# Large four-axis hot wire foam cutter

**Who and why**
- An integrator fits it into a customer's foam hall, where stock blocks become façade profiles, tapers and packaging.
- Volume: 40 a year.

**Work**
- Two blocks side by side, each 1,220 x 1,220 x 2,440 mm and up to 30 kg/m³, lowered in by the site's hoist.
- Any profile, cut right through the underside; tapers to 1 in 4 across a full-width block.
- Two parallel cuts at once.
- Cut faces true to 2 mm across the block.
- Cutting at 15 mm/s; moves between cuts at 2 m/min or more.

**Site**
- Floor space 3.5 x 4.2 m, loose cables apart; ceiling 2.8 m.
- Floor uneven by up to 15 mm.
- Carried in by hand: no section over 3.4 m or 70 kg.
- Indoors, 5 to 40 °C, with foam crumbs everywhere. The site draws off the fumes.

**Connections**
- The integrator supplies the control cabinet, on single-phase mains, 2,000 W at most.
- It has four open-loop stepper drivers (NEMA 23 motors, 5 A, 48 V), an isolated wire supply of 0 to 48 V fused at 16 A, and 24 V for signals.
- It offers two 19-pole M23 connections, 10 A a pole.

**Safety**
- The site fences the machine, but people set it up inside the fence. At both ends of the lift a finger must keep 25 mm (ISO 13854).
- Nothing may drop when power fails.
- A wrongly programmed move must not tear a wire.

**Cost**
- Factory cost at most 9,000 euros, without the cabinet.

## Design

**What the blocks and wires ask for**

Two blocks weigh 2 x 1.22 x 1.22 x 2.44 x 30 = 218 kg, about 2,130 N. The wires load the machine far less, so the table needs strength and the wire supports need stiffness.

**Design decisions**

1. **The block lies still and two separate towers move.** A moving table would need 2,440 + 2,540 = 4,980 mm of length, and the site has 4,200 at most. A gantry would stand in the hoist's way and tie the wire ends together, which rules out tapers. Each tower therefore runs on its own bed and lifts its own carriage: four slides, with nothing overhead.

2. **Five steel beams carry the blocks and join the stands.** If each block rests on its outer beams, the middle one takes 1,065 N. A 50 x 100 x 2 tube then sags about 2 mm over 2,740; a 50 x 50 tube would sag five times as much. Foam strips 65 thick let the lower wire run out under the block, on a taper too.

3. **Each wire is pulled by a spring balancer.** At 30 N, a 0.7 mm nickel-chromium wire weighing 0.032 N/m sags 0.032 x 2.74² / (8 x 30) = 1.0 mm. With the carriages at opposite extremes, the eyelets stand up to 1,244 mm further apart than the 2,743 between facing eyelets. A plain tension spring can't follow that; the balancer pays out 1,500. The wire ends in clamps on aramid rope, which swing into line, so a taper doesn't bend the hot wire.

4. **The lift uses a 20 mm ball screw of 5 mm lead.** The 6 kg carriage weighs 59 N. On a belt and a pulley of 19 mm radius it would ask 1.1 N m of an unpowered motor. Through the screw it asks 59 x 5 / 2π x 0.9 = 42 N mm, against a detent torque of about 100. So I left the brake out, which is right only for a carriage at rest.

5. **The lift motor stands behind the column.** In line, support, lantern and motor need 25 + 72 + 113 = 210 mm below the support's upper face, which is only 130 above the base. A toothed belt on two 24-tooth pulleys brings the drive forward.

6. **The beds use ball screws of 10 mm lead, with travelling steadies.** A belt on a 24-tooth pulley moves 0.6 mm per full motor step; the screw moves 0.05. But a 20 mm bar sags about 4 mm over 2,670, even with one end held in line. Two acetal steadies, one on each side of the nut, are towed by a cord at half the tower's speed, and no span exceeds about 1,330.

7. **The guides are ground 20 mm rods on short supports.** Profiled rail would want a machined seat 3 m long, which the cost aim rules out. One rod is lined up with a dial gauge instead, and the other follows the moving plate. The supports are cut from one extruded profile: 52 a machine, 2,080 a year, are enough for a die. Weight puts about 123 N on a bearing block, and the wires' pull 60 x 1.48 / (2 x 0.3) = 148 N. At 323 pitch, these 271 N bend the rod 271 x 323³ / (192EI) = 0.03 mm.

8. **The beds are aluminium and the stands steel.** A bed's floor and bars weigh 29 kg in aluminium and would weigh 84 in steel, over the section limit by themselves. The stands are welded from S235 tube, which is cheap and needs only sawing and drilling.

9. **The columns are stiffened from behind.** Each is an open channel of 6 mm plate and two bars. Tapered 12 mm webs brace its lower half, and a 100 x 50 x 3 tube behind it adds a closed section. The base is 20 thick. I estimate 0.27 mm of sway at full lift, still to be tested.

**Force on each axis**

- **Beds:** moving about 50 kg gently, with friction, I allow 100 N. At 42 mm/s the motor has 2 N m left, which gives 0.9 x 2π x 2 / 0.010 = 1,130 N. The coupling is rated 7.4 N m against 4.4 at standstill.
- **Lifts:** weight and wire pull on a 1 in 4 taper make 59 + 15 = 74 N; the drive gives 2,260 N.
- **Stalled:** about 2,500 N on a bed and 5,000 on a lift. Buffers of 570 N/mm give 4.4 and 8.8 mm. Paired angular contact bearings take the thrust; their static rating is to be confirmed with the supplier.

The motors are larger than the work needs. That margin guards against lost steps, since the drivers get no feedback.

**Leads that move, and towers that come off**

- One trunk a side ends in a junction box under the bed. Three rests carry the drag chain's upper run.
- Switch and heat leads plug in at the column's foot, and the tower's motor lead at its motor. Comb and chain unscrew from above, so a tower lifts off with nothing cut.
- Blocks, nuts and thrust bearings have their own seals. There are no bellows, so rods and screws need brushing clean.

**Making, at 40 a year**

- **Sawn, and drilled where needed:** tubes, bars, angles, rod supports, masts, wire clamps.
- **Laser-cut, then drilled in jigs:** floors, column webs, caps, carriage and balancer plates, steadies and their skids. Side webs and end plates are also milled. Mast arms and shims need only the laser.
- **Laser-cut and bent:** motor bridges, guards, junction boxes.
- **Milled:** screw supports, nut housings, lanterns, bearing covers, tower bases, insulators.
- **Printed in nylon powder:** cable combs.
- **Made as circuit boards:** switch boards.
- **Bought:** motors, couplings, belts, pulleys, ball screws, bearings, rods, bearing blocks, balancers, chains, switches, buffers, levelling feet.

**Assembly**

1. Drill, weld and coat the stands; fit nuts and feet.
2. Join the stands with the beams, level them, and stick the strips on.
3. Build each screw unit on the bench, with its bearings, and on a bed its motor.
4. Fit rods, chain and screw unit to each bed. Line one rod up to the screw and bolt the bed down.
5. Build each column lying flat, then add cap, base, motor, belt and carriage.
6. Shim the bed nuts, lower the towers, and run each axis end to end before tightening.
7. Plug in, close the boxes and string the wires cold.

**Check against the brief**

- **Two blocks, any profile:** reach met, with one wire strung. It passes their ends by 59 and 41 mm and their top by 46. It also cuts right through the underside: at the end of the rated travel it runs 31 mm above the beams, which is 65 - 31 = 34 under the block's ends, and about 33 under its middle, as a loaded beam sags 2 and the wire 1.
- **Taper 1 in 4:** met with the blocks exactly in place. The far clamp stays 15 mm out of a full-width block with the wire cold; with the wire hot, it would touch at about 16 degrees, and 1 in 4 is 14. To finish an edge of the block, the wire's end, 151 mm further out, has to pass it by 151 / 4 = 38 mm. It passes the top by 46 and the ends by 59 and 41, which leaves 3 at one end for the blocks' size and place; the model has no stops to set them against yet, and needs them. Below the block it reaches 65 - 23 = 42, 2 mm short of the limit switch. The rated travel ends at 34, so the last 4 of the 38 run past it, and stop 6 short of the switch; the cabinet's travel limit has to allow them. With strips 20 thick it would miss the lowest 41 mm of a side. The strips end flush with the block's sides, or the far clamp would hit them.
- **Two cuts:** met, 250 mm apart as set; the holders slide.
- **Faces true to 2 mm:** to be tested. Wire sag is 1.0, column sway about 0.27, and screw error up to 0.05 x 2,540 / 300 = 0.42.
- **Cutting at 15 mm/s:** to be tested, with 48² / 7.6 = 303 W a wire, less losses in the leads.
- **Moves at 2 m/min:** met, 2.5.
- **Floor space:** met, 3,090 x 3,646 mm.
- **Ceiling:** met. The masts rise to 2,541 mm with the carriages up.
- **Uneven floor:** met, 19 mm of adjustment.
- **Sections:** length met, 3,090 mm. The heaviest, a bed, is estimated at 60 kg and is to be weighed.
- **5 to 40 °C:** met for the screws. A bed outgrows its screw by 11e-6 x 2,670 x 35 = 1.0 mm, and the end bearing can slide 1.5. Steel rods above and a steel stand below hold the aluminium bed back; how far that bends it isn't shown, and has to be worked out.
- **Crumbs:** to be tested. The seals protect blocks, nuts and thrust bearings, but rods and screws lie open.
- **Cabinet:** met. Two wires draw 12.6 A of the 16; wires and motor supply together take about 1,200 W.
- **Finger gap:** missed behind the carriage plate, met elsewhere on contact, and not yet shown there for a stalled drive. Over the base and under the cap the carriage keeps 35 mm on contact. A drive stalled at full holding torque takes nearly 9 from both, which leaves 26; gaps of 30 and 25 would shrink to 21 and 16. With buffers softer than 5,000 / 10 = 500 N/mm, less than 25 would be left, so the supplier must first guarantee their least stiffness. Behind the plate, the nut housing closes fully on its buffers. A hand has no room at either end, so the fence matters. No cover can shut fingers out of a gap that the housing itself has to close, so the manual lets the lift run during set-up only with one person inside the fence, who keeps a button pressed with each hand. The cabinet needs these buttons, and the integrator has yet to agree to them.
- **Power failure:** missed. Detent torque is still to be tested on a carriage at rest, and hardly slows one already on its way down, so each lift motor needs a spring-applied brake. Its supply has to be settled with the integrator: the cabinet's 24 V is meant for signals, and each trunk has only one pole free.
- **Wrong moves:** met with the table empty, 1,244 mm of the balancer's 1,500. With a full-width block, the far clamp runs into the foam past 16 degrees; whether the wire survives that is to be tested. If the clamp jams, the bed's 1,130 N tears a wire that holds about 0.385 x 700 = 270 N, so the cabinet has to refuse steeper moves over a block, which is still to be asked of the integrator.
- **Cost:** not costed, so not shown; parts and labour have to be priced before release. Stock tube, laser-cut plate and rods in place of rail serve it; the missing brakes will add to it.

The model that follows doesn't have the brakes or the stops for the blocks yet. Its release waits for them, for the costing and the buffers' guaranteed stiffness, and for the integrator's word on the buttons, the brakes' supply, and the travel and taper limits.

design.py (build123d, millimetres) builds the pieces and their assembly, and ends with product, the parts list, where each made piece names the folder of its shop programs. Part 1 of 3:

FILE: design.py
"""Large four-axis hot wire foam cutter: two stands, two beds, two towers, and two wires between the carriages."""

import math
from collections import namedtuple
from functools import partial

from build123d import *


# ---------------------------------------------------------------- sizes

# Axes
SIDE_Y = 1580  # middle of the table to the middle of a bed
BED_TRAVEL, TOWER_TRAVEL = 2540, 1300
TO_SWITCH, TO_BUFFER = 10, 5  # from each end of the travel to where its switch trips, and from there to the buffer
BED_STROKE, TOWER_STROKE = (t + 2 * (TO_SWITCH + TO_BUFFER) for t in (BED_TRAVEL, TOWER_TRAVEL))
BED_LEAD, TOWER_LEAD = 10, 5
TOWER_X, LIFT = -1050, 935
JOG = 42.3  # mm/s

# Stands and table
STAND_W, STAND_H, LEG_PITCH, LEG_PAIRS = 450, 500, 750, 5
TUBE_WALL, FOOT_WALL = 2, 3
RAIL_W, RAIL_H, LEG, STRINGER, FOOT, FOOT_L = 30, 40, 30, 25, 90, 480
FOOT_GAP, LEVELLER_V, JAM_NUT_H = 15, 205, 6
STAND_L = (LEG_PAIRS - 1) * LEG_PITCH + LEG
RAIL_V = (STAND_W - RAIL_W) / 2
TIE_L = STAND_W - 2 * RAIL_W
LEG_L = STAND_H - RAIL_H - FOOT - FOOT_GAP
LEG_XS = [(k - (LEG_PAIRS - 1) / 2) * LEG_PITCH for k in range(LEG_PAIRS)]
BEAM_W, BEAM_H, BEAM_L, BEAM_SLOPE, BEAM_PITCH, BEAMS = 50, 100, 2800, 55, 600, 5
TABLE_X = -85  # the wires run ahead of the towers' middle, and pass both ends of two blocks that are centred here
BEAM_XS = [TABLE_X + (k - (BEAMS - 1) / 2) * BEAM_PITCH for k in range(BEAMS)]
SPOIL_STRIP = (2440, 45, 65)  # the lower wire sinks 44 into it at the switch, and stays 16 off the steel on the buffer
TABLE_Z = STAND_H + BEAM_H + SPOIL_STRIP[2]
BEAM_BOLT, BED_BOLT_V, END_BOLT_V = 12, 120, 100
RIVET_NUT_D, RIVET_NUT_HEAD, TAPPING_PILOT = 9, 10, 3.3
WELD_CLEAR, HEAD_PASS = 8, 16  # M6 holes that meet a welded stand, and holes that a head goes through
TRUNK_CLIP_YS = (-900, 0, 900)
FOAM, FOAM_X, FOAM_Y, KERF = (1400, 2440, 1080), -635, -60, 2
FOAM_SCORES, SCORE = [(50, 85, 120), (85, 75, 100), (135, 60, 90), (175, 130, 55)], 4

# Guides, alike on beds and towers: u runs along the axis, v toward the table, w up from the floor of the channel
PLATE, SKIN, BAR_W, BAR_H = 12, 6, 20, 40
BAR_END_WS = (10, 30)
ROD_D, ROD_W, ROD_GAP = 20, 67, 1
SUPPORT_L, SUPPORT_FOOT, SUPPORT_NECK, SUPPORT_NECK_H, SADDLE_ANGLE = 70, 7, 9, 12, 20
BLOCK_W, BLOCK_L, BLOCK_H, BLOCK_TOP, BLOCK_BOLTS = 48, 50, 39, 23, 35  # SBR20UU
DECK = ROD_W + BLOCK_TOP  # underside of the moving plate

# Screw units
SCREW_D, SCREW_W, JOURNAL_D, THREAD_L, SEAT_D, BED_SEAT_L, TOWER_SEAT_L, SHAFT_FLAT = 20, 34, 15, 14, 12, 18, 26, 0.5
BEARING_D, BEARING_B, SHOULDER_D, SHOULDER_T = 32, 9, 26, 5  # 7002 and 6002
PILLOW_W, PILLOW_H, FIXED_L, FLOATING_L, PILLOW_BOLT_V, PILLOW_BOLT_END = 76, 83, 25, 40, 31, 6
FLOATING_SEAT, FLOAT, HEAD_BORE = 16.5, 1.5, (9.5, 5)
END_SHOULDER = FLOATING_L - FLOATING_SEAT + FLOAT
PIN_D, PIN_L, PIN_DEPTH = 6, 16, 12  # ISO 8752
BUFFER_D, BUFFER_L, BUFFER_UP = 25, 30, 36  # at 570 N/mm it gives 9 to a stalled tower drive and 4.5 to a bed drive; there is room for 14 and 5
COVER, COVER_T, COVER_BOLTS, COVER_BORE, SPIGOT_D = 60, 10, 40, 27, 31.95
COVER_GAP = 0.5  # the spigot still clamps bearings of the least width
SPIGOT_L = FIXED_L - SHOULDER_T - 2 * BEARING_B + COVER_GAP
LANTERN_L, LANTERN_BORE, LANTERN_WINDOW, LANTERN_WINDOW_Z, PILOT_DEPTH, LANTERN_FLOOR = 72, 36, (26, 40, 6), 36, 4, 14
NUT_D, BED_NUT_L, TOWER_NUT_L, NUT_FLANGE_D, NUT_FLANGE_T, NUT_FLATS, NUT_PCD = 36, 60, 51, 58, 10, 44, 47  # DIN 69051 form B
HOUSING_W, HOUSING_L, HOUSING_UNDER, HOUSING_BOLTS = 76, 40, 22.5, (24, 40)
SHIMS, SHIM_PACK = {"Thin shim": 0.3, "Thick shim": 0.4}, ("Thin shim", "Thick shim", "Thin shim")
SHIM_T = sum(SHIMS[shim] for shim in SHIM_PACK)
HOUSING_TOP = DECK - SCREW_W - SHIM_T
MOTOR, MOTOR_L, MOTOR_FLANGE, MOTOR_BOLTS, MOTOR_PILOT, SHAFT_D, SHAFT_L = 57, 113, 5, 47.14, 38.1, 10, 30  # NEMA 23
PILOT_BORE, LEAD_IN, EDGE_R = 38.2, 0.5, 3
COUPLING_D, COUPLING_L, COUPLING_Z, COUPLING_SCREW = 30, 40, 41, 9  # both shafts end in their hubs, short of the spider
PULLEY_TEETH, BELT_PITCH, BELT_W, BELT_CENTRES, PULLEY_HUB, PULLEY_L, PULLEY_Z = 24, 5, 15, 80, 9, 28, 38
PULLEY_R = PULLEY_TEETH * BELT_PITCH / (2 * math.pi) - 0.57  # HTD 5M, over the teeth
BELT_Z = (PULLEY_HUB + PULLEY_L) / 2
SWITCH, SWITCH_OFF, SWITCH_BOLT_U, SWITCH_BOLT_V, SWITCH_LUG = (32, 20, 8), 30, 26, 6.5, 7
SWITCH_GAP = BUFFER_L + TO_BUFFER - SWITCH[1] / 2  # the nut housing passes 3.5 over a switch and trips it amid its face; the nut's flange is out of its range
BED_SPAN, TOWER_SPAN = (t + HOUSING_L + 2 * BUFFER_L for t in (BED_STROKE, TOWER_STROKE))
STEADY_T, STEADY_D, STEADY_BORE, STEADY_PITCH, SKID_W, SKID_T = 12, 32, 21.5, 1362, 16, 6  # the bore is wide, so that a thick skid doesn't wedge a steady under the screw
TOW_LINE, TOW_POST_H, TOW_U, TOW_V = 1, 4, -10, 13

# Beds
BED_W, BED_ROD_V, END_H, END_R = 330, 150, 90, 5
BED_SUPPORTS, BED_SUPPORT_PITCH = 10, 323
BED_L = 2 * LEG_XS[-1] - PLATE
BED_SUPPORT_US = [(k - (BED_SUPPORTS - 1) / 2) * BED_SUPPORT_PITCH for k in range(BED_SUPPORTS)]
PANEL, PANEL_Z, PANEL_DEPTH, PANEL_SLOT = (165, 46, 6), 48, 2, 9
BED_BAR_US = [k * BED_SUPPORT_PITCH for k in (-4, -1, 1, 4)]
BED_SCREW_V, BED_NUT_U = -85, -105
BED_FIXED_U = BED_NUT_U + BED_SPAN / 2

# Towers: u is the height above the base
BASE_L, BASE_W, BASE_T, BASE_R, BASE_BLOCK_U = 350, 350, 20, 18, 145
BASE_STRAP_SCREWS = [(-110, -20), (-10, -162)]  # they hold the shipping straps
COLUMN_X, COLUMN_H, TOWER_ROD_V, TOWER_SUPPORT_PITCH = 65, 1600, 115, 720
COLUMN_W = 2 * TOWER_ROD_V + BAR_W
TOWER_SUPPORT_US = [COLUMN_H / 2 + k * TOWER_SUPPORT_PITCH for k in (-1, 0, 1)]
TOWER_BAR_US = [COLUMN_H / 2 + k * TOWER_SUPPORT_PITCH / 2 for k in (-1, 1)]
CAP_DEPTH, CAP_R, CAP_PLUG_D, CAP_DOME_D, CAP_PLUG_H = 94, 10, 28, 40, 10
GUSSET_H, GUSSET_FOOT, GUSSET_TIP, GUSSET_V = 800, 100, 22, 97
GUSSET_US, GUSSET_FOOT_BOLTS, GUSSET_PIN = (100, 400, 680), (20, 80), 50
SPINE_W, SPINE_H, SPINE_WALL, SPINE_L, SPINE_U, SPINE_BOLT_US, SPINE_BOLT_V = 100, 50, 3, 1260, 920, (320, 760, 1120, 1470), 38
CARRIAGE_W, CARRIAGE_R, PRELOAD_HOLE = 290, 4, 5
CARRIAGE_LOW = 35  # over the base, on the buffer: a finger keeps 25 even when the drive stalls (ISO 13854)
CARRIAGE_H = 200  # leaves the same 35 under the cap on the buffer
CARRIAGE_BLOCKS = [(30, TOWER_ROD_V), (160, TOWER_ROD_V), (80, -TOWER_ROD_V), (175, -TOWER_ROD_V)]
CARRIAGE_NUT_U, WINDOW, WINDOW_U, TIE_SLOT, TIE_SLOT_V = 145, (36, 80, 6), 90, (52, 9), 90
TOWER_FIXED_U = CARRIAGE_LOW + CARRIAGE_NUT_U - HOUSING_L / 2 - BUFFER_L
BELT_U = TOWER_FIXED_U - PULLEY_Z - BELT_Z
BELT_WINDOW = (26, 58, 6)
BRIDGE_T, BRIDGE_L, BRIDGE_H, BRIDGE_W, BRIDGE_FEET = 5, 66, 97, 110, 164
BRIDGE_BOLTS, BRIDGE_SLOT = (32, 144), 18
GUARD_T, GUARD_L, GUARD_W, GUARD_H, GUARD_FEET, GUARD_U, GUARD_BOLT_V = 1.5, 88, 74, 60, 106, 49, 46
SHIELD_X, SHIELD_FOOT, SHIELD_BOLT = 150, 22, (13, 30)
BRIDGE_X = COLUMN_X + BELT_CENTRES - SCREW_W

# Wire holders
WIRE_L, WIRE_US = 2743, (-35, 215)  # from eyelet to eyelet; the lower holder passes the base's edge by 26 on its way down to the table
WIRE_D = 0.7  # nickel-chromium, 7.6 ohm: 280 W on 48 V, and full cutting speed asks 230
ARM_H, ARM_V, ARM_MAST_US = 190, (120, 185), (20, 170)
MAST, MAST_L, MAST_CORE, SLOT_W, SLOT_LIP, SLOT_ROOM, SLOT_DEPTH = 20, 560, 4.2, 6.2, 1.8, 11, 6.5
MAST_FACE = DECK + PLATE + SKIN + MAST
INSULATOR_T, INSULATOR_EDGE, INSULATOR_R, INSULATOR_BOLTS, STUD_U, SPACER_D, SPACER_L = 6, 9, 5, (45, 69), 45, 12, 18
MAST_V = SIDE_Y - WIRE_L / 2 - INSULATOR_T - SPACER_L - MAST / 2
EYELET_D, EYELET_BORE, EYELET_FLANGE, ROPE_D = 5, 2.2, (8, 1.5), 2
ROPE_FREE = {"near": 10, "far": 35}  # from eyelet to clamp with the wire cold; the far clamp draws back as the wire heats up
CLAMP, CLAMP_L, CLAMP_BORE, CLAMP_MOUTH, CLAMP_SCREW, KNOT_D, KNOT_X = 8, 20, 2.2, 4, 13, 5, 5.5
POST_NUT_H, LUG_T, CLAMP_LUG_T = 4.7, 1, 0.8
LUG_SCREW_L, PINCH_SCREW_L = 4, 6
WIRE_SEAT = CLAMP / 2 + CLAMP_LUG_T - LUG_SCREW_L - WIRE_D / 2  # off the clamp's axis: the wire lies on the lug screw's tip
REEL_D, REEL_T, REEL_BOLTS, REEL_NOZZLE, DRUM_D, REEL_ROPE, REEL_REACH, REEL_ANGLE = 106, 50, 126, 68, 80, 1500, 155, 35
REEL_U = REEL_REACH * math.sin(math.radians(REEL_ANGLE))  # above its wire
REEL_V = MAST / 2 + SPACER_L - REEL_REACH * math.cos(math.radians(REEL_ANGLE))  # from the mast
REEL_PLATE_H, REEL_PLATE_BOLTS = 40, 22
WIRE_OFF = SKIN + REEL_T / 2  # ahead of the mast
WIRE_W = MAST_FACE + WIRE_OFF
COIL_LEAD, COIL_D, COIL_TURNS, COIL_BOW = 2.5, 18, 26, 32  # silicone, 1 mm2, 1470 long

# Cable ways and junction boxes
MOTOR_CABLE, HEAT_CABLE, SWITCH_CABLE, TRUNK = 7, 5, 4, 13  # the first three are TPE chain cables, rated for bends of five diameters
LANE_V, LANES = 68, [(-11.5, SWITCH_CABLE), (-5.5, SWITCH_CABLE), (2, MOTOR_CABLE), (10.5, HEAT_CABLE)]
COMB, COMB_BOLT, COMB_U, COMB_SQUEEZE, COMB_POCKET, GRIP = (20, 52, 10), 20, 50, 0.5, 7.4, 6
CHAIN_H, CHAIN_END_L, CHAIN_FLOOR, CHAIN_SIDE, CHAIN_BAR, CHAIN_BOLT, CHAIN_U, BEND_LINKS = 14, 30, 5, 3, 1.5, 8, 0, 6
CHAIN_R = (DECK - CHAIN_H) / 2
BED_CHAIN_W, BED_CHAIN_L, TOWER_CHAIN_W, TOWER_CHAIN_L, TOWER_LANE_V, CARRIAGE_CHAIN_U = 38, 1440, 16, 800, 54, 115
WEB_CHAIN_U = CARRIAGE_LOW + CARRIAGE_CHAIN_U + TOWER_STROKE / 2
GUIDE, GUIDE_T, GUIDE_L, GUIDE_U, GUIDE_PLAY, GUIDE_BOLT_US, GUIDE_BOLT_V = 20, 2, 1300, -670, 2, (-600, -200, 200, 600), 12
REST, REST_WALL, REST_L, REST_BOLT, REST_US = 70, 3, 50, 18, (170, 570, 970)
GROMMET_U, GROMMET_D, GROMMET_WALL, BED_GROMMET_V, MOTOR_LANE_V = 103, 48, 2, 5, 13
MOTOR_CLIP_US, SWITCH_CLIP_US, WEB_SWITCH_CLIP_US = (450, 900), (-800, -100, 700), (450, 900, 1350)
HEAT_CLIPS, CHAIN_CLIP, CLIP_REACH, CLIP_T = [(290, 84), (520, 84), (795, 98)], 40, 10, 2.6
WEB_SOCKETS, WEB_SOCKET_D, WEB_SOCKET_HEX, WEB_SOCKET_BACK, WEB_PLUG_L = {"Switch": [(125, -70), (160, -58)], "Heat": [(125, 74)]}, 16, 4, 8, 45
BOX_U, BOX_V, BOX_L, BOX_W, BOX_H, BOX_T, BOX_FLANGE, BOX_BOLTS = 222, 40, 300, 150, 75, 1.5, 20, (322, 110)
BOX_SIDE_H = 74.5
SLACK_L, SLACK_H, SLACK_INSET, SLACK_OFF = 60, 26, 7, 14  # loops in the leads let a box sink 150 while they are plugged in
SOCKET_D, SOCKET_FLAT, SOCKET_Z, EARTH, WASHER_T = 20, 9.2, 48, (270, 75), 1
BOARD, BOARD_R, BOARD_BOLTS, BOARD_AT, STANDOFF_D, STANDOFF_L = (130, 70, 1.6), 3, (100, 60), (55, 0), 4.2, 8
BOARD_SWITCH_PLUGS, BOARD_TRUNK_PLUG = [(-58, v) for v in (-19.5, -6.5, 6.5, 19.5)], (55, 0)
TERMINAL, TERMINAL_AT, TERMINAL_BOLTS, TERMINAL_PLUG, TERMINAL_PITCH = (20, 62, 16), (-40, 0), 72, (14, 19, 12), 20

# ISO metric threads and their holes
PITCH = {3: 0.5, 4: 0.7, 5: 0.8, 6: 1, 12: 1.75, 16: 1.5}  # M16 is the fine thread of the sockets
CLEAR = {3: 3.4, 4: 4.5, 5: 5.5, 6: 6.6, 12: 13.5}
SINK_M4, SINK_M6, SHEET_CLEAR = 9, 13.5, 5  # the last for M4 in folded sheet

# ---------------------------------------------------------------- features

X, Y, Z = Vector(1, 0, 0), Vector(0, 1, 0), Vector(0, 0, 1)
BOTH = (-1, 1)
ON_BASE = (Align.CENTER, Align.CENTER, Align.MIN)
FROM_TOP = (Align.CENTER, Align.CENTER, Align.MAX)

# A row of like holes that start at spots and run along; tap: d is a thread, depth its length; sink: a 90 degree countersink
Holes = namedtuple("Holes", "d spots along depth tap blind sink", defaults=(False, False, 0))


def square(a, b=None, at=(0, 0)):
    """The four corners of a bolt pattern."""
    return [(at[0] + i * a / 2, at[1] + j * (b or a) / 2) for i in BOTH for j in BOTH]


def level(spots, z):
    return [(x, y, z) for x, y in spots]


def through(d, spots, thick, tap=False):
    """Holes through a plate that lies about z = 0."""
    return Holes(d, level(spots, thick / 2), -Z, thick, tap)


def tapped(d, spots, along, depth):
    return Holes(d, spots, along, depth, True, True)


def drilled_depth(row):
    return row.depth + 3 * PITCH[row.d]


def drill(*rows):
    """Cuts rows of holes in the part that is being built."""
    for row in rows:
        with Locations(*[Location(Plane(spot, z_dir=-row.along)) for spot in row.spots]):
            Cylinder(row.d / 2, row.depth, align=FROM_TOP, mode=Mode.SUBTRACT)
            if row.tap and row.blind:
                Cylinder((row.d - PITCH[row.d]) / 2, drilled_depth(row), align=FROM_TOP, mode=Mode.SUBTRACT)
            if row.sink:
                Cone(row.d / 2, row.sink / 2, (row.sink - row.d) / 2, align=FROM_TOP, mode=Mode.SUBTRACT)


def bore(d, top, depth, way=-Z):
    """A seat on the z axis, with its lead-in."""
    drill(Holes(d, [(0, 0, top)], way, depth, sink=d + 2 * LEAD_IN))


def half_section(*corners):
    """The half section (radius, z) of a round piece."""
    with BuildSketch(Plane.XZ) as section:
        with BuildLine():
            Polyline(*corners, close=True)
        make_face()
    return section.sketch


def outline(*corners, plane=Plane.XY):
    with BuildSketch(plane) as section:
        with BuildLine():
            Polyline(*corners, close=True)
        make_face()
    return section.sketch


def hexagon(flats, z=0):
    with BuildSketch(Plane.XY.offset(z)) as section:
        RegularPolygon(flats / 2, 6, major_radius=False)
    return section.sketch


def folded(plane, thick, *corners):
    """The section of a sheet whose middle follows the corners, bent at an inside radius of one thickness."""
    with BuildSketch(plane) as section:
        with BuildLine():
            FilletPolyline(*corners, radius=1.5 * thick)
        trace(line_width=thick)
    return section.sketch


def tube_section(w, h, wall=TUBE_WALL):
    with BuildSketch(Plane.YZ) as section:
        RectangleRounded(w, h, 2 * wall)
        RectangleRounded(w - 2 * wall, h - 2 * wall, wall, mode=Mode.SUBTRACT)
    return section.sketch


def tube(w, h, length, holes=(), mitred=False, wall=TUBE_WALL):
    """A length of tube along x; mitred ends leave the +y side long."""
    with BuildPart() as part:
        extrude(tube_section(w, h, wall), length / 2, both=True)
        for end in BOTH if mitred else ():
            split(bisect_by=Plane((end * (length - w) / 2, 0, 0), z_dir=(-end, 1, 0)))
        drill(*holes)
    return part.part


def plate(blank, thick, holes=()):
    """A cut plate about z = 0; its holes go through, so the far side takes it turned over."""
    with BuildPart() as part:
        extrude(blank, thick / 2, both=True)
        drill(*holes)
    return part.part


# ---------------------------------------------------------------- stands and table


def rivet_nut_holes(xs):
    return Holes(RIVET_NUT_D, [(x, 0, RAIL_H / 2) for x in xs], -Z, TUBE_WALL, sink=RIVET_NUT_HEAD)


INNER_RAIL_HOLES = [rivet_nut_holes([x + i * BEAM_BOLT for x in BEAM_XS for i in BOTH])]
FAR_RAIL_HOLES = [rivet_nut_holes([-x for x, _, _ in INNER_RAIL_HOLES[0].spots])]
END_TIE_HOLES = [Holes(WELD_CLEAR, [(i * END_BOLT_V, 0, RAIL_H / 2) for i in BOTH], -Z, TUBE_WALL),
                 Holes(HEAD_PASS, [(i * END_BOLT_V, 0, -RAIL_H / 2) for i in BOTH], Z, TUBE_WALL)]
TOP_TIE_HOLES = [rivet_nut_holes([i * BED_BOLT_V for i in BOTH])]
FOOT_HOLES = [Holes(CLEAR[12], [(i * LEVELLER_V, 0, -FOOT / 2) for i in BOTH], Z, FOOT_WALL)]
BEAM_BOLTS = square(2 * (SIDE_Y - RAIL_V), 2 * BEAM_BOLT)
BEAM_HOLES = [Holes(WELD_CLEAR, level(BEAM_BOLTS, -BEAM_H / 2), Z, TUBE_WALL),
              Holes(TAPPING_PILOT, [(y, 0, -BEAM_H / 2) for y in TRUNK_CLIP_YS], Z, TUBE_WALL)]


def make_inner_rail():
    return tube(RAIL_W, RAIL_H, STAND_L, INNER_RAIL_HOLES, mitred=True)


def make_far_inner_rail():
    with BuildPart() as part:
        mirror(make_inner_rail(), Plane.YZ)
    return part.part


def make_outer_rail():
    return tube(RAIL_W, RAIL_H, STAND_L, mitred=True)


def make_end_tie():
    return tube(RAIL_W, RAIL_H, STAND_W, END_TIE_HOLES, mitred=True)


def make_top_tie():
    return tube(RAIL_W, RAIL_H, TIE_L, TOP_TIE_HOLES)


def make_leg():
    return tube(LEG, LEG, LEG_L)


def make_stringer():
    return tube(STRINGER, STRINGER, LEG_PITCH - LEG)


def make_low_tie():
    return tube(STRINGER, STRINGER, TIE_L)


def make_foot_bar():
    return tube(FOOT, FOOT, FOOT_L, FOOT_HOLES, wall=FOOT_WALL)


def make_cross_beam():
    """The sloped ends stay open, so that a key reaches the screws in the bottom wall."""
    slope = math.radians(BEAM_SLOPE)
    with BuildPart() as part:
        extrude(tube_section(BEAM_W, BEAM_H), BEAM_L / 2, both=True)
        for end in BOTH:
            split(bisect_by=Plane((end * BEAM_L / 2, 0, -BEAM_H / 2), z_dir=(-end * math.cos(slope), 0, -math.sin(slope))))
        drill(*BEAM_HOLES)
    return part.part


# ---------------------------------------------------------------- beds and towers


def pillows(fixed, way, span):
    """The middle and the length of the two supports of a screw; way points toward the motor."""
    return [(fixed + way * FIXED_L / 2, FIXED_L), (fixed - way * (span + FLOATING_L / 2), FLOATING_L)]


def pillow_bolts(fixed, way, span, v):
    return [p for u, length in pillows(fixed, way, span) for p in square(length - 2 * PILLOW_BOLT_END, 2 * PILLOW_BOLT_V, at=(u, v))]


def pillow_pins(fixed, way, span, v):
    return [(u, v) for u, _ in pillows(fixed, way, span)]


def switch_seats(fixed, way, span, v):
    """The nose of each switch, and the way its tail points."""
    return [(fixed - way * SWITCH_GAP, v + way * SWITCH_OFF, -way), (fixed - way * (span - SWITCH_GAP), v + way * SWITCH_OFF, way)]


def switch_bolts(*screw):
    return [(u + tail * SWITCH_BOLT_U, v + i * SWITCH_BOLT_V) for u, v, tail in switch_seats(*screw) for i in BOTH]


def clip_reach(d):
    return CLIP_REACH + (d - HEAT_CABLE) / 2


def screw_unit_holes(*screw):
    """What a screw's supports and switches need in the floor of their channel."""
    return [through(FLOOR_CLEAR, pillow_bolts(*screw), SKIN), through(PIN_D, pillow_pins(*screw), SKIN), through(3, switch_bolts(*screw), SKIN, tap=True)]


FLOOR_CLEAR = 7  # the pinned screw is the datum: one rod is clocked to it, and the other follows the moving plate
BED_SCREW = (BED_FIXED_U, 1, BED_SPAN, BED_SCREW_V)
TOWER_SCREW = (TOWER_FIXED_U, -1, TOWER_SPAN, 0)
BED_ROD_BOLTS = [(u, i * BED_ROD_V) for u in BED_SUPPORT_US for i in BOTH]
BED_BAR_BOLTS = [(u, i * BED_ROD_V) for u in BED_BAR_US for i in BOTH]
BED_BOLTS = [(u, i * BED_BOLT_V) for u in LEG_XS[1:-1] for i in BOTH]
BOX_SCREWS = square(*BOX_BOLTS, at=(BOX_U, BOX_V))
COMB_BOLTS = [(COMB_U, LANE_V + i * COMB_BOLT) for i in BOTH]
CHAIN_BOLTS = [(CHAIN_U + i * CHAIN_BOLT, LANE_V) for i in BOTH]
GUIDE_BOLTS = [(GUIDE_U + u, LANE_V + i * (BED_CHAIN_W / 2 + GUIDE_PLAY + GUIDE_BOLT_V)) for u in GUIDE_BOLT_US for i in BOTH]
REST_BOLTS = [(u + i * REST_BOLT, LANE_V) for u in REST_US for i in BOTH]
TOW_ANCHOR = (BED_NUT_U, BED_SCREW_V - TOW_V)
GROMMETS = [(GROMMET_U, LANE_V), (GROMMET_U, BED_GROMMET_V)]
MOTOR_CLIPS = [(u, MOTOR_LANE_V + clip_reach(MOTOR_CABLE)) for u in MOTOR_CLIP_US]
SWITCH_CLIPS = [(u, BED_SCREW_V + SWITCH_OFF - clip_reach(SWITCH_CABLE)) for u in SWITCH_CLIP_US]
FLOOR_HOLES = [*screw_unit_holes(*BED_SCREW), through(CLEAR[6], REST_BOLTS, SKIN), through(5, [EARTH], SKIN, tap=True),
               through(4, [*COMB_BOLTS, *CHAIN_BOLTS, *GUIDE_BOLTS, *BOX_SCREWS, *MOTOR_CLIPS, *SWITCH_CLIPS, TOW_ANCHOR], SKIN, tap=True)]


def bed_floor_blank():
    with BuildSketch() as blank:
        Rectangle(BED_L, BED_W)
        with Locations(*BED_ROD_BOLTS, *BED_BAR_BOLTS):
            Circle(FLOOR_CLEAR / 2, mode=Mode.SUBTRACT)
        with Locations(*BED_BOLTS):
            Circle(WELD_CLEAR / 2, mode=Mode.SUBTRACT)
        with Locations(*GROMMETS):
            Circle(GROMMET_D / 2, mode=Mode.SUBTRACT)
    return blank.sketch


def make_bed_floor():
    return plate(bed_floor_blank(), SKIN, FLOOR_HOLES)


def bar_holes(length, rod_screws, own_screws):
    """A bar has screws of its own, so that it stays put while its rod is lined up."""
    return [through(FLOOR_CLEAR, [(u, 0) for u in rod_screws], BAR_H), tapped(6, [(u, 0, -BAR_H / 2) for u in own_screws], Z, 16),
            *[tapped(6, [(end * length / 2, 0, w - BAR_H / 2) for w in BAR_END_WS], -end * X, 17) for end in BOTH]]


BED_BAR_HOLES = bar_holes(BED_L, BED_SUPPORT_US, BED_BAR_US)
COLUMN_BAR_HOLES = bar_holes(COLUMN_H, *([u - COLUMN_H / 2 for u in us] for us in (TOWER_SUPPORT_US, TOWER_BAR_US)))


def side_bar(length, holes):
    with BuildPart() as part:
        Box(length, BAR_W, BAR_H)
        drill(*holes)
    return part.part


def make_bed_bar():
    return side_bar(BED_L, BED_BAR_HOLES)


def make_column_bar():
    return side_bar(COLUMN_H, COLUMN_BAR_HOLES)


def rod_support_section():
    """A foot, a neck that passes the mouth of an open bearing block, and a vee for the rod."""
    lean = math.radians(SADDLE_ANGLE)
    root = ROD_W - BAR_H - ROD_D / 2 / math.cos(lean)
    half = [(BAR_W / 2, 0), (BAR_W / 2, SUPPORT_FOOT), (SUPPORT_NECK / 2, SUPPORT_NECK_H), (SUPPORT_NECK / 2, root + SUPPORT_NECK / 2 * math.tan(lean))]
    return [*half, (0, root), *[(-y, z) for y, z in reversed(half)]]


ROD_SUPPORT_HOLES = [Holes(CLEAR[6], [(0, 0, 0)], Z, ROD_W - BAR_H - 6)]


def make_rod_support():
    with BuildPart() as part:
        extrude(outline(*rod_support_section(), plane=Plane.YZ), SUPPORT_L / 2, both=True)
        drill(*ROD_SUPPORT_HOLES)
    return part.part


END_SCREWS = [(i * BED_ROD_V, SKIN + w) for i in BOTH for w in BAR_END_WS]
END_FACE_HOLES = Holes(CLEAR[6], level(END_SCREWS, PLATE / 2), -Z, PLATE, sink=SINK_M6)
END_EDGE_HOLES = tapped(6, [(i * END_BOLT_V, 0, 0) for i in BOTH], Y, 17)


def end_plate_blank():
    with BuildSketch() as blank:
        Rectangle(BED_W, END_H, align=(Align.CENTER, Align.MIN))
        fillet(blank.vertices().group_by(Axis.Y)[-1], END_R)
        with Locations((0, PANEL_Z)), GridLocations(0, PANEL[1] - PANEL_SLOT - 4, 1, 2):
            SlotOverall(PANEL[0] - 10, PANEL_SLOT, mode=Mode.SUBTRACT)
    return blank.sketch


def make_end_plate():
    with BuildPart() as part:
        extrude(end_plate_blank(), PLATE / 2, both=True)
        with BuildSketch(Plane.XY.offset(PLATE / 2)), Locations((0, PANEL_Z)):
            RectangleRounded(*PANEL)
        extrude(amount=-PANEL_DEPTH, mode=Mode.SUBTRACT)
        drill(END_FACE_HOLES, END_EDGE_HOLES)
    return part.part


BASE_BLOCKS = square(2 * BASE_BLOCK_U, 2 * BED_ROD_V)
BASE_BLOCK_SCREWS = [p for block in BASE_BLOCKS for p in square(BLOCK_BOLTS, at=block)]
BASE_NUT_SCREWS = square(*HOUSING_BOLTS, at=(BED_NUT_U, BED_SCREW_V))
BASE_COLUMN_SCREWS = [*[(COLUMN_X - w, i * TOWER_ROD_V) for w in BAR_END_WS for i in BOTH],
                      *[(COLUMN_X + SKIN + x, i * GUSSET_V) for x in GUSSET_FOOT_BOLTS for i in BOTH]]
BRIDGE_SCREWS = square(*BRIDGE_BOLTS, at=(BRIDGE_X, 0))
SHIELD_SCREWS = [(SHIELD_X + SHIELD_BOLT[0], i * SHIELD_BOLT[1]) for i in BOTH]
BASE_PINS = [(COLUMN_X + SKIN + GUSSET_PIN, i * GUSSET_V) for i in BOTH]
BASE_HOLES = [through(CLEAR[6], BASE_BLOCK_SCREWS + BASE_NUT_SCREWS + BASE_COLUMN_SCREWS, BASE_T), through(PIN_D, BASE_PINS, BASE_T),
              through(CLEAR[4], COMB_BOLTS + CHAIN_BOLTS, BASE_T), through(6, BRIDGE_SCREWS + BASE_STRAP_SCREWS, BASE_T, tap=True),
              through(4, SHIELD_SCREWS, BASE_T, tap=True)]


def make_tower_base():
    with BuildSketch() as blank:
        RectangleRounded(BASE_L, BASE_W, BASE_R)
    return plate(blank.sketch, BASE_T, BASE_HOLES)


TOWER_ROD_BOLTS = [(u, i * TOWER_ROD_V) for u in TOWER_SUPPORT_US for i in BOTH]
TOWER_BAR_BOLTS = [(u, i * TOWER_ROD_V) for u in TOWER_BAR_US for i in BOTH]
GUSSET_BOLTS = [(u, i * GUSSET_V) for u in GUSSET_US for i in BOTH]
SPINE_BOLTS = [(u, i * SPINE_BOLT_V) for u in SPINE_BOLT_US for i in BOTH]
GUARD_SCREWS = [(GUARD_U, i * GUARD_BOLT_V) for i in BOTH]
WEB_CHAIN_BOLTS = [(WEB_CHAIN_U + i * CHAIN_BOLT, TOWER_LANE_V) for i in BOTH]
WEB_HEAT_CLIPS = [*HEAT_CLIPS, (WEB_CHAIN_U + CHAIN_CLIP, TOWER_LANE_V + CLIP_REACH)]
WEB_SWITCH_CLIPS = [(u, clip_reach(SWITCH_CABLE) - SWITCH_OFF) for u in WEB_SWITCH_CLIP_US]
WEB_HOLES = [*screw_unit_holes(*TOWER_SCREW), through(4, [*WEB_HEAT_CLIPS, *WEB_SWITCH_CLIPS, *WEB_CHAIN_BOLTS, *GUARD_SCREWS], SKIN, tap=True),
             through(WEB_SOCKET_D, sum(WEB_SOCKETS.values(), []), SKIN, tap=True)]


def column_web_blank():
    with BuildSketch() as blank:
        Rectangle(COLUMN_H, COLUMN_W, align=(Align.MIN, Align.CENTER))
        with Locations(*TOWER_ROD_BOLTS, *TOWER_BAR_BOLTS, *GUSSET_BOLTS, *SPINE_BOLTS):
            Circle(FLOOR_CLEAR / 2, mode=Mode.SUBTRACT)
        with Locations((BELT_U, 0)):
            RectangleRounded(*BELT_WINDOW, mode=Mode.SUBTRACT)
    return blank.sketch


def make_column_web():
    return plate(column_web_blank(), SKIN, WEB_HOLES)


SIDE_WEB_HOLES = [tapped(6, [(u, 0, 0) for u in GUSSET_US], Y, 16), tapped(6, [(0, y, 0) for y in GUSSET_FOOT_BOLTS], X, 17),
                  Holes(PIN_D, [(0, GUSSET_PIN, 0)], X, PIN_DEPTH)]


def side_web_blank(stock=0):
    return outline((-stock, -stock), (GUSSET_H, -stock), (GUSSET_H, GUSSET_TIP), (-stock, GUSSET_FOOT))


def make_side_web():
    """Its foot and its long edge are milled square in one set-up and left bare: they set the column upright."""
    return plate(side_web_blank(), PLATE, SIDE_WEB_HOLES)


SPINE_HOLES = [Holes(RIVET_NUT_D, [(u - SPINE_U, v, SPINE_H / 2) for u, v in SPINE_BOLTS], -Z, SPINE_WALL, sink=RIVET_NUT_HEAD)]


def make_column_spine():
    """A closed section behind the open channel: at full lift two wires on a 20 degree taper pull their ends 0.21 to 0.27 aside."""
    return tube(SPINE_W, SPINE_H, SPINE_L, SPINE_HOLES, wall=SPINE_WALL)


CAP_SCREWS = [(w, i * TOWER_ROD_V) for w in BAR_END_WS for i in BOTH]
CAP_HOLES = [through(CLEAR[6], CAP_SCREWS, PLATE)]


def tower_cap_blank():
    with BuildSketch() as blank:
        with Locations((-SKIN, 0)):
            Rectangle(CAP_DEPTH, COLUMN_W + PLATE, align=(Align.MIN, Align.CENTER))
        fillet(blank.vertices().group_by(Axis.X)[-1], CAP_R)
        with Locations((SCREW_W, 0)):
            Circle(CAP_PLUG_D / 2, mode=Mode.SUBTRACT)
    return blank.sketch


def make_tower_cap():
    return plate(tower_cap_blank(), PLATE, CAP_HOLES)


CARRIAGE_SCREWS = [p for block in CARRIAGE_BLOCKS for p in square(BLOCK_BOLTS, at=block)]
CARRIAGE_NUT_SCREWS = square(*HOUSING_BOLTS, at=(CARRIAGE_NUT_U, 0))
ARM_SCREWS = [(u, v) for u, v in CARRIAGE_SCREWS if v > ARM_V[0]]
CARRIAGE_CHAIN_BOLTS = [(CARRIAGE_CHAIN_U + i * CHAIN_BOLT, TOWER_LANE_V) for i in BOTH]
CARRIAGE_CLIP = (CARRIAGE_CHAIN_U + CHAIN_CLIP, TOWER_LANE_V + CLIP_REACH)
CARRIAGE_HOLES = [through(CLEAR[6], CARRIAGE_SCREWS + CARRIAGE_NUT_SCREWS, PLATE), through(4, [CARRIAGE_CLIP, *CARRIAGE_CHAIN_BOLTS], PLATE, tap=True),
                  through(PRELOAD_HOLE, CARRIAGE_BLOCKS, PLATE)]  # a key reaches each block's preload screw


def carriage_plate_blank():
    with BuildSketch() as blank:
        Rectangle(CARRIAGE_H, CARRIAGE_W, align=(Align.MIN, Align.CENTER))
        with Locations((ARM_H, ARM_V[0])):
            Rectangle(CARRIAGE_H, CARRIAGE_W, align=(Align.MIN, Align.MIN), mode=Mode.SUBTRACT)
        fillet(blank.vertices(), CARRIAGE_R)
        with Locations((WINDOW_U, 0)):
            RectangleRounded(*WINDOW, mode=Mode.SUBTRACT)
        with Locations((WINDOW_U, TIE_SLOT_V)):
            SlotOverall(*TIE_SLOT, rotation=90, mode=Mode.SUBTRACT)
    return blank.sketch


def make_carriage_plate():
    return plate(carriage_plate_blank(), PLATE, CARRIAGE_HOLES)


BRIDGE_HOLES = [Holes(5, level(square(MOTOR_BOLTS), BRIDGE_H), -Z, BRIDGE_T, tap=True)]


def hat_section(thick, wide, high, feet):
    wall, foot, top = (wide - thick) / 2, thick / 2, high - thick / 2
    return folded(Plane.YZ, thick, (-feet / 2, foot), (-wall, foot), (-wall, top), (wall, top), (wall, foot), (feet / 2, foot))


def make_motor_bridge():
    """Carries the tower's motor behind the column."""
    with BuildPart() as part:
        extrude(hat_section(BRIDGE_T, BRIDGE_W, BRIDGE_H, BRIDGE_FEET), BRIDGE_L / 2, both=True)
        with BuildSketch(), Locations(*square(*BRIDGE_BOLTS)):
            SlotOverall(BRIDGE_SLOT, FLOOR_CLEAR)
        extrude(amount=BRIDGE_T, mode=Mode.SUBTRACT)
        drill(Holes(PILOT_BORE, [(0, 0, BRIDGE_H)], -Z, BRIDGE_T), *BRIDGE_HOLES)
    return part.part


def make_pulley_guard():
    """Keeps fingers out of the belt's nip in the foot of the column."""
    with BuildPart() as part:
        extrude(hat_section(GUARD_T, GUARD_W, GUARD_H, GUARD_FEET), GUARD_L / 2, both=True)
        drill(Holes(SHEET_CLEAR, [(0, i * GUARD_BOLT_V, GUARD_T) for i in BOTH], -Z, GUARD_T))
    return part.part


def make_belt_shield():
    """Closes the back of the motor bridge."""
    t = GUARD_T
    with BuildPart() as part:
        extrude(folded(Plane.XZ, t, (SHIELD_FOOT, t / 2), (t / 2, t / 2), (t / 2, BRIDGE_H)), BRIDGE_W / 2, both=True)
        drill(Holes(SHEET_CLEAR, [(SHIELD_BOLT[0], i * SHIELD_BOLT[1], t) for i in BOTH], -Z, t))
    return part.part


# ---------------------------------------------------------------- screw units: z runs along the screw toward the motor, x away from the floor

FIXED_FACE_HOLES = [Holes(CLEAR[5], level(square(COVER_BOLTS), FIXED_L), -Z, FIXED_L), Holes(6, [(BUFFER_UP, 0, FIXED_L)], -Z, FIXED_L, tap=True)]
FIXED_HEAD_BORES = Holes(HEAD_BORE[0], level(square(COVER_BOLTS), 0), Z, HEAD_BORE[1])
FLOATING_BUFFER_HOLE = tapped(6, [(BUFFER_UP, 0, FLOATING_L)], -Z, 17)
PILLOW_OUTLINE = (-SCREW_W, PILLOW_H - SCREW_W, PILLOW_W)


def pillow_foot_holes(length):
    """Four screws bear the thrust's moment, and a pin its shear."""
    return [tapped(6, [(-SCREW_W, i * PILLOW_BOLT_V, z) for i in BOTH for z in (PILLOW_BOLT_END, length - PILLOW_BOLT_END)], X, 16),
            Holes(PIN_D, [(-SCREW_W, 0, length / 2)], X, PIN_DEPTH)]


def block_outline(low, high, wide, z=0):
    with BuildSketch(Plane.XY.offset(z)) as section:
        with Locations(((low + high) / 2, 0)):
            RectangleRounded(high - low, wide, EDGE_R / 2)
    return section.sketch


def make_fixed_support():
    """Holds the pair of angular contact bearings against a shoulder."""
    with BuildPart() as part:
        extrude(block_outline(*PILLOW_OUTLINE), FIXED_L)
        Hole(SHOULDER_D / 2)
        bore(BEARING_D, FIXED_L, FIXED_L - SHOULDER_T)
        drill(*FIXED_FACE_HOLES, FIXED_HEAD_BORES, *pillow_foot_holes(FIXED_L))
    return part.part


def make_floating_support():
    """The bearing stands clear of the shoulder, and slides as the bed grows. On a tower the cap backs it up."""
    with BuildPart() as part:
        extrude(block_outline(*PILLOW_OUTLINE), FLOATING_L)
        Hole(SHOULDER_D / 2)
        bore(BEARING_D, 0, FLOATING_SEAT, Z)
        drill(FLOATING_BUFFER_HOLE, *pillow_foot_holes(FLOATING_L))
    return part.part


NUT_SCREWS = [(NUT_PCD / 2 * math.sin(math.radians(a)), i * NUT_PCD / 2 * math.cos(math.radians(a))) for a in (-45, 0, 45) for i in BOTH]
HOUSING_OUTLINE = (-HOUSING_UNDER, HOUSING_TOP, HOUSING_W)
HOUSING_FACE_HOLES = tapped(6, level(NUT_SCREWS, HOUSING_L / 2), -Z, 17)
HOUSING_TOP_HOLES = tapped(6, [(HOUSING_TOP, y, z) for z, y in square(*HOUSING_BOLTS)], -X, 16)
HOUSING_TOW_HOLES = tapped(3, [(-HOUSING_UNDER, i * TOW_V, TOW_U) for i in BOTH], X, 6)


def make_nut_housing():
    """Also meets the buffers and trips the switches."""
    with BuildPart() as part:
        extrude(block_outline(*HOUSING_OUTLINE), HOUSING_L / 2, both=True)
        bore(NUT_D, HOUSING_L / 2, HOUSING_L)
        drill(HOUSING_FACE_HOLES, HOUSING_TOP_HOLES, HOUSING_TOW_HOLES)
    return part.part


def nut_shim_blank():
    with BuildSketch() as blank:
        Rectangle(HOUSING_L, HOUSING_W)
        with Locations(*square(*HOUSING_BOLTS)):
            Circle(FLOOR_CLEAR / 2, mode=Mode.SUBTRACT)
    return blank.sketch


def make_shim(name):
    """A pack of the two kinds, 0.6 to 1.5 in steps of 0.1, brings the nut within 0.05 of the height of the screw's bearings."""
    return plate(nut_shim_blank(), SHIMS[name])


STEADY_HOLES = [through(STEADY_BORE, [(0, 0)], STEADY_T), tapped(4, [(SKID_T + TOW_POST_H - SCREW_W, 0, 0)], X, 8.5)]
SKID_HOLES = [Holes(CLEAR[4], [(i * STEADY_PITCH / 2, 0, -SKID_T / 2) for i in BOTH], Z, SKID_T, sink=SINK_M4 + 2 * LEAD_IN)]


def screw_steady_blank():
    with BuildSketch() as blank:
        Circle(STEADY_D / 2)
        Rectangle(SCREW_W - SKID_T - TOW_POST_H, SKID_W, align=(Align.MAX, Align.CENTER))
    return blank.sketch


def make_screw_steady():
    """One rides on each side of a bed's nut, at half its speed: the screw never spans over 1330, and sags about 1."""
    return plate(screw_steady_blank(), STEADY_T, STEADY_HOLES)


def steady_skid_blank():
    with BuildSketch() as blank:
        SlotCenterToCenter(STEADY_PITCH, SKID_W)
    return blank.sketch


def make_steady_skid():
    """Ties the two steadies, and slides on the floor under the nut."""
    return plate(steady_skid_blank(), SKID_T, SKID_HOLES)


COVER_HOLES = Holes(5, level(square(COVER_BOLTS), 0), Z, COVER_T, tap=True)
LANTERN_FOOT_HOLES = tapped(5, level(square(COVER_BOLTS), 0), Z, 12)
LANTERN_MOTOR_HOLES = tapped(5, level(square(MOTOR_BOLTS), LANTERN_L), -Z, 10)


def spigot():
    """The ring that enters the fixed support and bears on the outer bearing rings."""
    r = SPIGOT_D / 2
    return half_section((0, 0), (r, 0), (r, LEAD_IN - SPIGOT_L), (r - LEAD_IN, -SPIGOT_L), (0, -SPIGOT_L))


def make_bearing_cover():
    """Clamps the bearings of a tower's screw."""
    with BuildPart() as part:
        Box(COVER, COVER, COVER_T, align=ON_BASE)
        revolve(spigot(), Axis.Z)
        Hole(COVER_BORE / 2)
        drill(COVER_HOLES)
    return part.part


def make_motor_lantern():
    """Clamps the bearings of a bed's screw and centres the motor on them."""
    with BuildPart() as part:
        Box(COVER, COVER, LANTERN_L, align=ON_BASE)
        revolve(spigot(), Axis.Z)
        Hole(COVER_BORE / 2)
        drill(Holes(LANTERN_BORE, [(0, 0, LANTERN_L)], -Z, LANTERN_L - LANTERN_FLOOR))
        bore(PILOT_BORE, LANTERN_L, PILOT_DEPTH)  # NEMA 23 face
        with BuildSketch(Plane.YZ), Locations((0, LANTERN_WINDOW_Z)):
            RectangleRounded(*LANTERN_WINDOW)
        extrude(amount=COVER / 2, mode=Mode.SUBTRACT)
        drill(LANTERN_FOOT_HOLES, LANTERN_MOTOR_HOLES)
    return part.part


# ---------------------------------------------------------------- wire holders


def mast_arm_blank():
    with BuildSketch() as blank:
        with Locations((ARM_H / 2, sum(ARM_V) / 2)):
            RectangleRounded(ARM_H, ARM_V[1] - ARM_V[0], EDGE_R)
        with Locations(*ARM_SCREWS):
            Circle(FLOOR_CLEAR / 2, mode=Mode.SUBTRACT)
        with Locations(*[(u, MAST_V) for u in ARM_MAST_US]):
            Circle(SKIN / 2, mode=Mode.SUBTRACT)
    return blank.sketch


def make_mast_arm():
    return plate(mast_arm_blank(), SKIN)


def mast_section():
    """A 20 x 20 profile with four 6 mm slots."""
    h, floor = MAST / 2, MAST / 2 - SLOT_DEPTH
    half = [(h, h - 1), (h, SLOT_W / 2), (h - SLOT_LIP, SLOT_W / 2), (h - SLOT_LIP, SLOT_ROOM / 2), (SLOT_ROOM / 2 + 1, SLOT_ROOM / 2), (floor, floor - 1)]
    side = [*[(x, -y) for x, y in half], *reversed(half)]
    return [(x * c - y * s, x * s + y * c) for c, s in ((1, 0), (0, 1), (-1, 0), (0, -1)) for x, y in side]


def make_mast():
    with BuildPart() as part:
        extrude(outline(*mast_section()), MAST_L, dir=Z)
        Hole(MAST_CORE / 2)
    return part.part


MAST_BEHIND = WIRE_OFF + MAST / 2  # from the wire to the mast's side slot
INSULATOR_HOLES = [through(EYELET_D + 0.1, [(0, 0)], INSULATOR_T), through(CLEAR[5], [(STUD_U, 0), *[(u, -MAST_BEHIND) for u in INSULATOR_BOLTS]], INSULATOR_T)]


def insulator_blank():
    e, (low, high), back = INSULATOR_EDGE, INSULATOR_BOLTS, -MAST_BEHIND
    with BuildSketch() as blank:
        Polygon((-e, e), (-e, -e), (low - e, back - e), (high + e, back - e), (high + e, back + e), (STUD_U + e, e), align=None)
        fillet(blank.vertices(), INSULATOR_R)
    return blank.sketch


def make_insulator():
    """Carries the eyelet that a wire's end pivots on, and the stud that feeds it."""
    return plate(insulator_blank(), INSULATOR_T, INSULATOR_HOLES)


CLAMP_HOLES = [through(KNOT_D, [(KNOT_X, 0)], CLAMP), Holes(EYELET_BORE, [(0, 0, 0)], X, KNOT_X, sink=2 * ROPE_D),
               Holes(CLAMP_BORE, [(CLAMP_L, 0, 0)], -X, CLAMP_L / 2, sink=CLAMP_MOUTH), through(3, [(CLAMP_SCREW, 0)], CLAMP, tap=True)]

def make_wire_clamp():
    """Hangs on a knot in the rope and swings into line, so that no taper bends the wire.
    One screw holds the lead's lug, and the other pinches the wire against its tip, which stands proud in the bore."""
    with BuildPart() as part:
        Box(CLAMP_L, CLAMP, CLAMP, align=(Align.MIN, Align.CENTER, Align.CENTER))
        drill(*CLAMP_HOLES)
    return part.part


REEL_PLATE_HOLES = [through(5, [(0, REEL_V + i * REEL_BOLTS / 2) for i in BOTH], SKIN, tap=True),
                    through(CLEAR[5], [(i * REEL_PLATE_BOLTS / 2, 0) for i in BOTH], SKIN)]


def balancer_plate_blank():
    with BuildSketch() as blank:
        with Locations((0, MAST / 2)):
            RectangleRounded(REEL_PLATE_H, MAST + REEL_BOLTS / 2 - REEL_V, EDGE_R, align=(Align.CENTER, Align.MAX))
    return blank.sketch


def make_balancer_plate():
    """Holds a spring balancer behind its eyelet."""
    return plate(balancer_plate_blank(), SKIN, REEL_PLATE_HOLES)


# ---------------------------------------------------------------- electrics


def make_cable_comb():
    """Grips the four leads at each end of the drag chain."""
    with BuildPart() as part:
        with BuildSketch():
            RectangleRounded(*COMB[:2], EDGE_R)
        extrude(amount=COMB[2])
        with BuildSketch(Plane.YZ):
            for v, d in LANES:
                with Locations((v, 0)):
                    SlotOverall(2 * (d - COMB_SQUEEZE), d, rotation=90)
        extrude(amount=COMB[0], both=True, mode=Mode.SUBTRACT)
        with BuildSketch(Plane.XY.offset(GRIP)), GridLocations(0, 2 * COMB_BOLT, 1, 2):
            RegularPolygon(COMB_POCKET / 2, 6, major_radius=False)  # takes a screw's head or a nut
        extrude(amount=COMB[2], mode=Mode.SUBTRACT)
        drill(Holes(CLEAR[4], [(0, i * COMB_BOLT, 0) for i in BOTH], Z, GRIP))
    return part.part


GUIDE_HOLES = [Holes(SHEET_CLEAR, [(u, GUIDE_BOLT_V, 0) for u in GUIDE_BOLT_US], Z, GUIDE_T)]
REST_HOLES = [Holes(RIVET_NUT_D, [(0, i * REST_BOLT, -REST / 2) for i in BOTH], Z, REST_WALL, sink=RIVET_NUT_HEAD)]


def make_chain_guide():
    """Two angles make a trough for the lower run of a bed's drag chain."""
    with BuildPart() as part:
        extrude(outline((0, 0), (GUIDE, 0), (GUIDE, GUIDE_T), (GUIDE_T, GUIDE_T), (GUIDE_T, GUIDE), (0, GUIDE), plane=Plane.YZ), GUIDE_L / 2, both=True)
        drill(*GUIDE_HOLES)
    return part.part


def make_chain_rest():
    """Carries the chain's upper run beyond the fixed end, which then spans 730 at most."""
    return tube(REST, REST, REST_L, REST_HOLES, wall=REST_WALL)


TERMINAL_SCREWS = [(TERMINAL_AT[0], TERMINAL_AT[1] + i * TERMINAL_BOLTS / 2) for i in BOTH]
STANDOFFS = square(*BOARD_BOLTS, at=BOARD_AT) + TERMINAL_SCREWS


def make_junction_box():
    """An open tray that the bed's floor closes."""
    t, top = BOX_T, BOX_H - BOX_T / 2
    x, y, lip = (BOX_L - t) / 2, (BOX_W - t) / 2, BOX_L / 2 + BOX_FLANGE
    with BuildPart() as part:
        extrude(folded(Plane.XZ, t, (-lip, top), (-x, top), (-x, t / 2), (x, t / 2), (x, top), (lip, top)), BOX_W / 2 - 2 * t, both=True)
        extrude(folded(Plane.YZ, t, (-y, BOX_SIDE_H), (-y, t / 2), (y, t / 2), (y, BOX_SIDE_H)), BOX_L / 2 - 2 * t, both=True)
        with BuildSketch(Plane.YZ.offset(BOX_L / 2)), Locations((0, SOCKET_Z)):
            add(socket_hole())
        extrude(amount=-t, mode=Mode.SUBTRACT)
        drill(Holes(STANDOFF_D, level(STANDOFFS, t), -Z, t), Holes(SHEET_CLEAR, level(square(*BOX_BOLTS), BOX_H), -Z, t))
    return part.part


def socket_hole():
    """A D hole, whose flat keeps the socket from turning."""
    with BuildSketch(mode=Mode.PRIVATE) as hole:
        Circle(SOCKET_D / 2 + 0.1)
        with Locations((0, SOCKET_FLAT + 0.1)):
            Rectangle(SOCKET_D, SOCKET_D, align=(Align.CENTER, Align.MIN), mode=Mode.SUBTRACT)
    return hole.sketch


def make_switch_board():
    """Feeds the four switches of one side and shows their state."""
    with BuildPart() as part:
        with BuildSketch():
            RectangleRounded(*BOARD[:2], BOARD_R)
            with Locations(*square(*BOARD_BOLTS)):
                Circle(1.6, mode=Mode.SUBTRACT)
        extrude(amount=BOARD[2])
    return part.part


# ---------------------------------------------------------------- bought parts


def thread(d, pitch, start, end, male=False):
    return {"male": male, "d": d, "pitch": pitch, "from": list(start), "to": list(end)}


def turned(*corners):
    with BuildPart() as part:
        revolve(half_section(*corners), Axis.Z)
    return part.part


def ring(inside, outside, high):
    return turned((inside / 2, 0), (outside / 2, 0), (outside / 2, high), (inside / 2, high))


def shank(d, length):
    return [(0, -length), (0.4 * d, -length), (d / 2, 0.1 * d - length)]


def socket_screw(corners, key, top, deep):
    with BuildPart() as part:
        revolve(half_section(*corners, (0, top)), Axis.Z)
        extrude(hexagon(key, top), -deep, mode=Mode.SUBTRACT)
    return part.part


def make_cap_screw(d, length):
    head, key = {3: (5.5, 2.5), 4: (7, 3), 5: (8.5, 4), 6: (10, 5)}[d]
    return socket_screw([*shank(d, length), (d / 2, 0), (head / 2, 0), (head / 2, 0.9 * d), (0.45 * head, d)], key, d, 0.55 * d)


def make_button_screw(length, flanged=False):
    with BuildPart() as part:
        with BuildSketch(Plane.XZ):
            with BuildLine():
                Polyline((2.4, 3.3), (0, 3.3), *shank(6, length), (3, 0), (5.25, 0), (5.25, 0.5))
                RadiusArc((5.25, 0.5), (2.4, 3.3), -5.6)
            make_face()
        revolve(axis=Axis.Z)
        if flanged:
            Cylinder(6.8, 1.2, align=ON_BASE)
        extrude(hexagon(4, 3.3), -2.1, mode=Mode.SUBTRACT)
    return part.part


def make_countersunk_screw(d, length):
    return socket_screw([*shank(d, length), (d / 2, -0.62 * d), (1.12 * d, 0)], {4: 2.5, 6: 4}[d], 0, 0.43 * d)


def make_set_screw(length):
    return socket_screw([*shank(5, length), (2.5, 0)], 2.5, 0, 2.3)


def make_tapping_screw():
    with BuildPart() as part:
        revolve(half_section((0, -13), (0.4, -13), (2.1, -9.6), (2.1, 0), (4, 0), (4, 2), (2.6, 3.5), (0, 3.5)), Axis.Z)
        with Locations((0, 0, 3.5)), PolarLocations(0, 2, angular_range=180):
            Box(4.4, 1, 2, align=FROM_TOP, mode=Mode.SUBTRACT)
    return part.part


def hex_nut(d, flats, high):
    with BuildPart() as part:
        extrude(hexagon(flats), high)
        Hole(d / 2)
    return part.part


def make_spring_pin():
    r = PIN_D / 2
    with BuildPart() as part:
        revolve(half_section((r - 1.2, 0), (r - 0.3, 0), (r, 1.2), (r, PIN_L - 1.2), (r - 0.3, PIN_L), (r - 1.2, PIN_L)), Axis.Z)
        Box(PIN_D, 0.4, PIN_L, align=(Align.MIN, Align.CENTER, Align.MIN), mode=Mode.SUBTRACT)
    return part.part


def make_rivet_nut():
    """Its tool upsets it behind the wall, which stands as a crimp."""
    r = RIVET_NUT_D / 2
    return turned((3.5, 0), (RIVET_NUT_HEAD / 2, 0), (r, -0.5), (r, -13), (3, -13), (3, -5), (3.5, -5))


def make_levelling_foot():
    with BuildPart() as part:
        revolve(half_section((0, 0), (25, 0), (25, 2), (12, 4), (6, 4), (6, 47.5), (5, 48.5), (0, 48.5)), Axis.Z)
        extrude(hexagon(17, 4), 4.5)
    return part.part


def make_tube_plug():
    """Its ribs are 1 mm over the tube's inside, and are drawn pressed flat."""
    inside = FOOT - 2 * FOOT_WALL
    with BuildPart() as part:
        with BuildSketch():
            RectangleRounded(FOOT, FOOT, 2 * FOOT_WALL)
        extrude(amount=3)
        with BuildSketch():
            RectangleRounded(inside, inside, FOOT_WALL)
            Rectangle(inside - 5, inside - 5, mode=Mode.SUBTRACT)
        extrude(amount=-14)
    return part.part


def make_cap_plug():
    """Keeps crumbs off the top bearing."""
    r = CAP_PLUG_D / 2
    with BuildPart() as part:
        with BuildSketch(Plane.XZ):
            with BuildLine():
                Polyline((0, CAP_PLUG_H), (0, CAP_PLUG_H - 3), (r - 1.5, 0), (r - 1.5, -PLATE - 3), (r - 0.5, -PLATE - 3), (r + 0.6, -PLATE), (r, -PLATE), (r, 0), (CAP_DOME_D / 2, 0))
                TangentArc((0, CAP_PLUG_H), (CAP_DOME_D / 2, 0), tangent=(1, 0))
            make_face()
        revolve(axis=Axis.Z)
    return part.part


def make_spoil_strip():
    """Lets the wire pass right through the block's underside, and is renewed when it is cut up."""
    with BuildPart() as part:
        Box(*SPOIL_STRIP, align=ON_BASE)
    return part.part
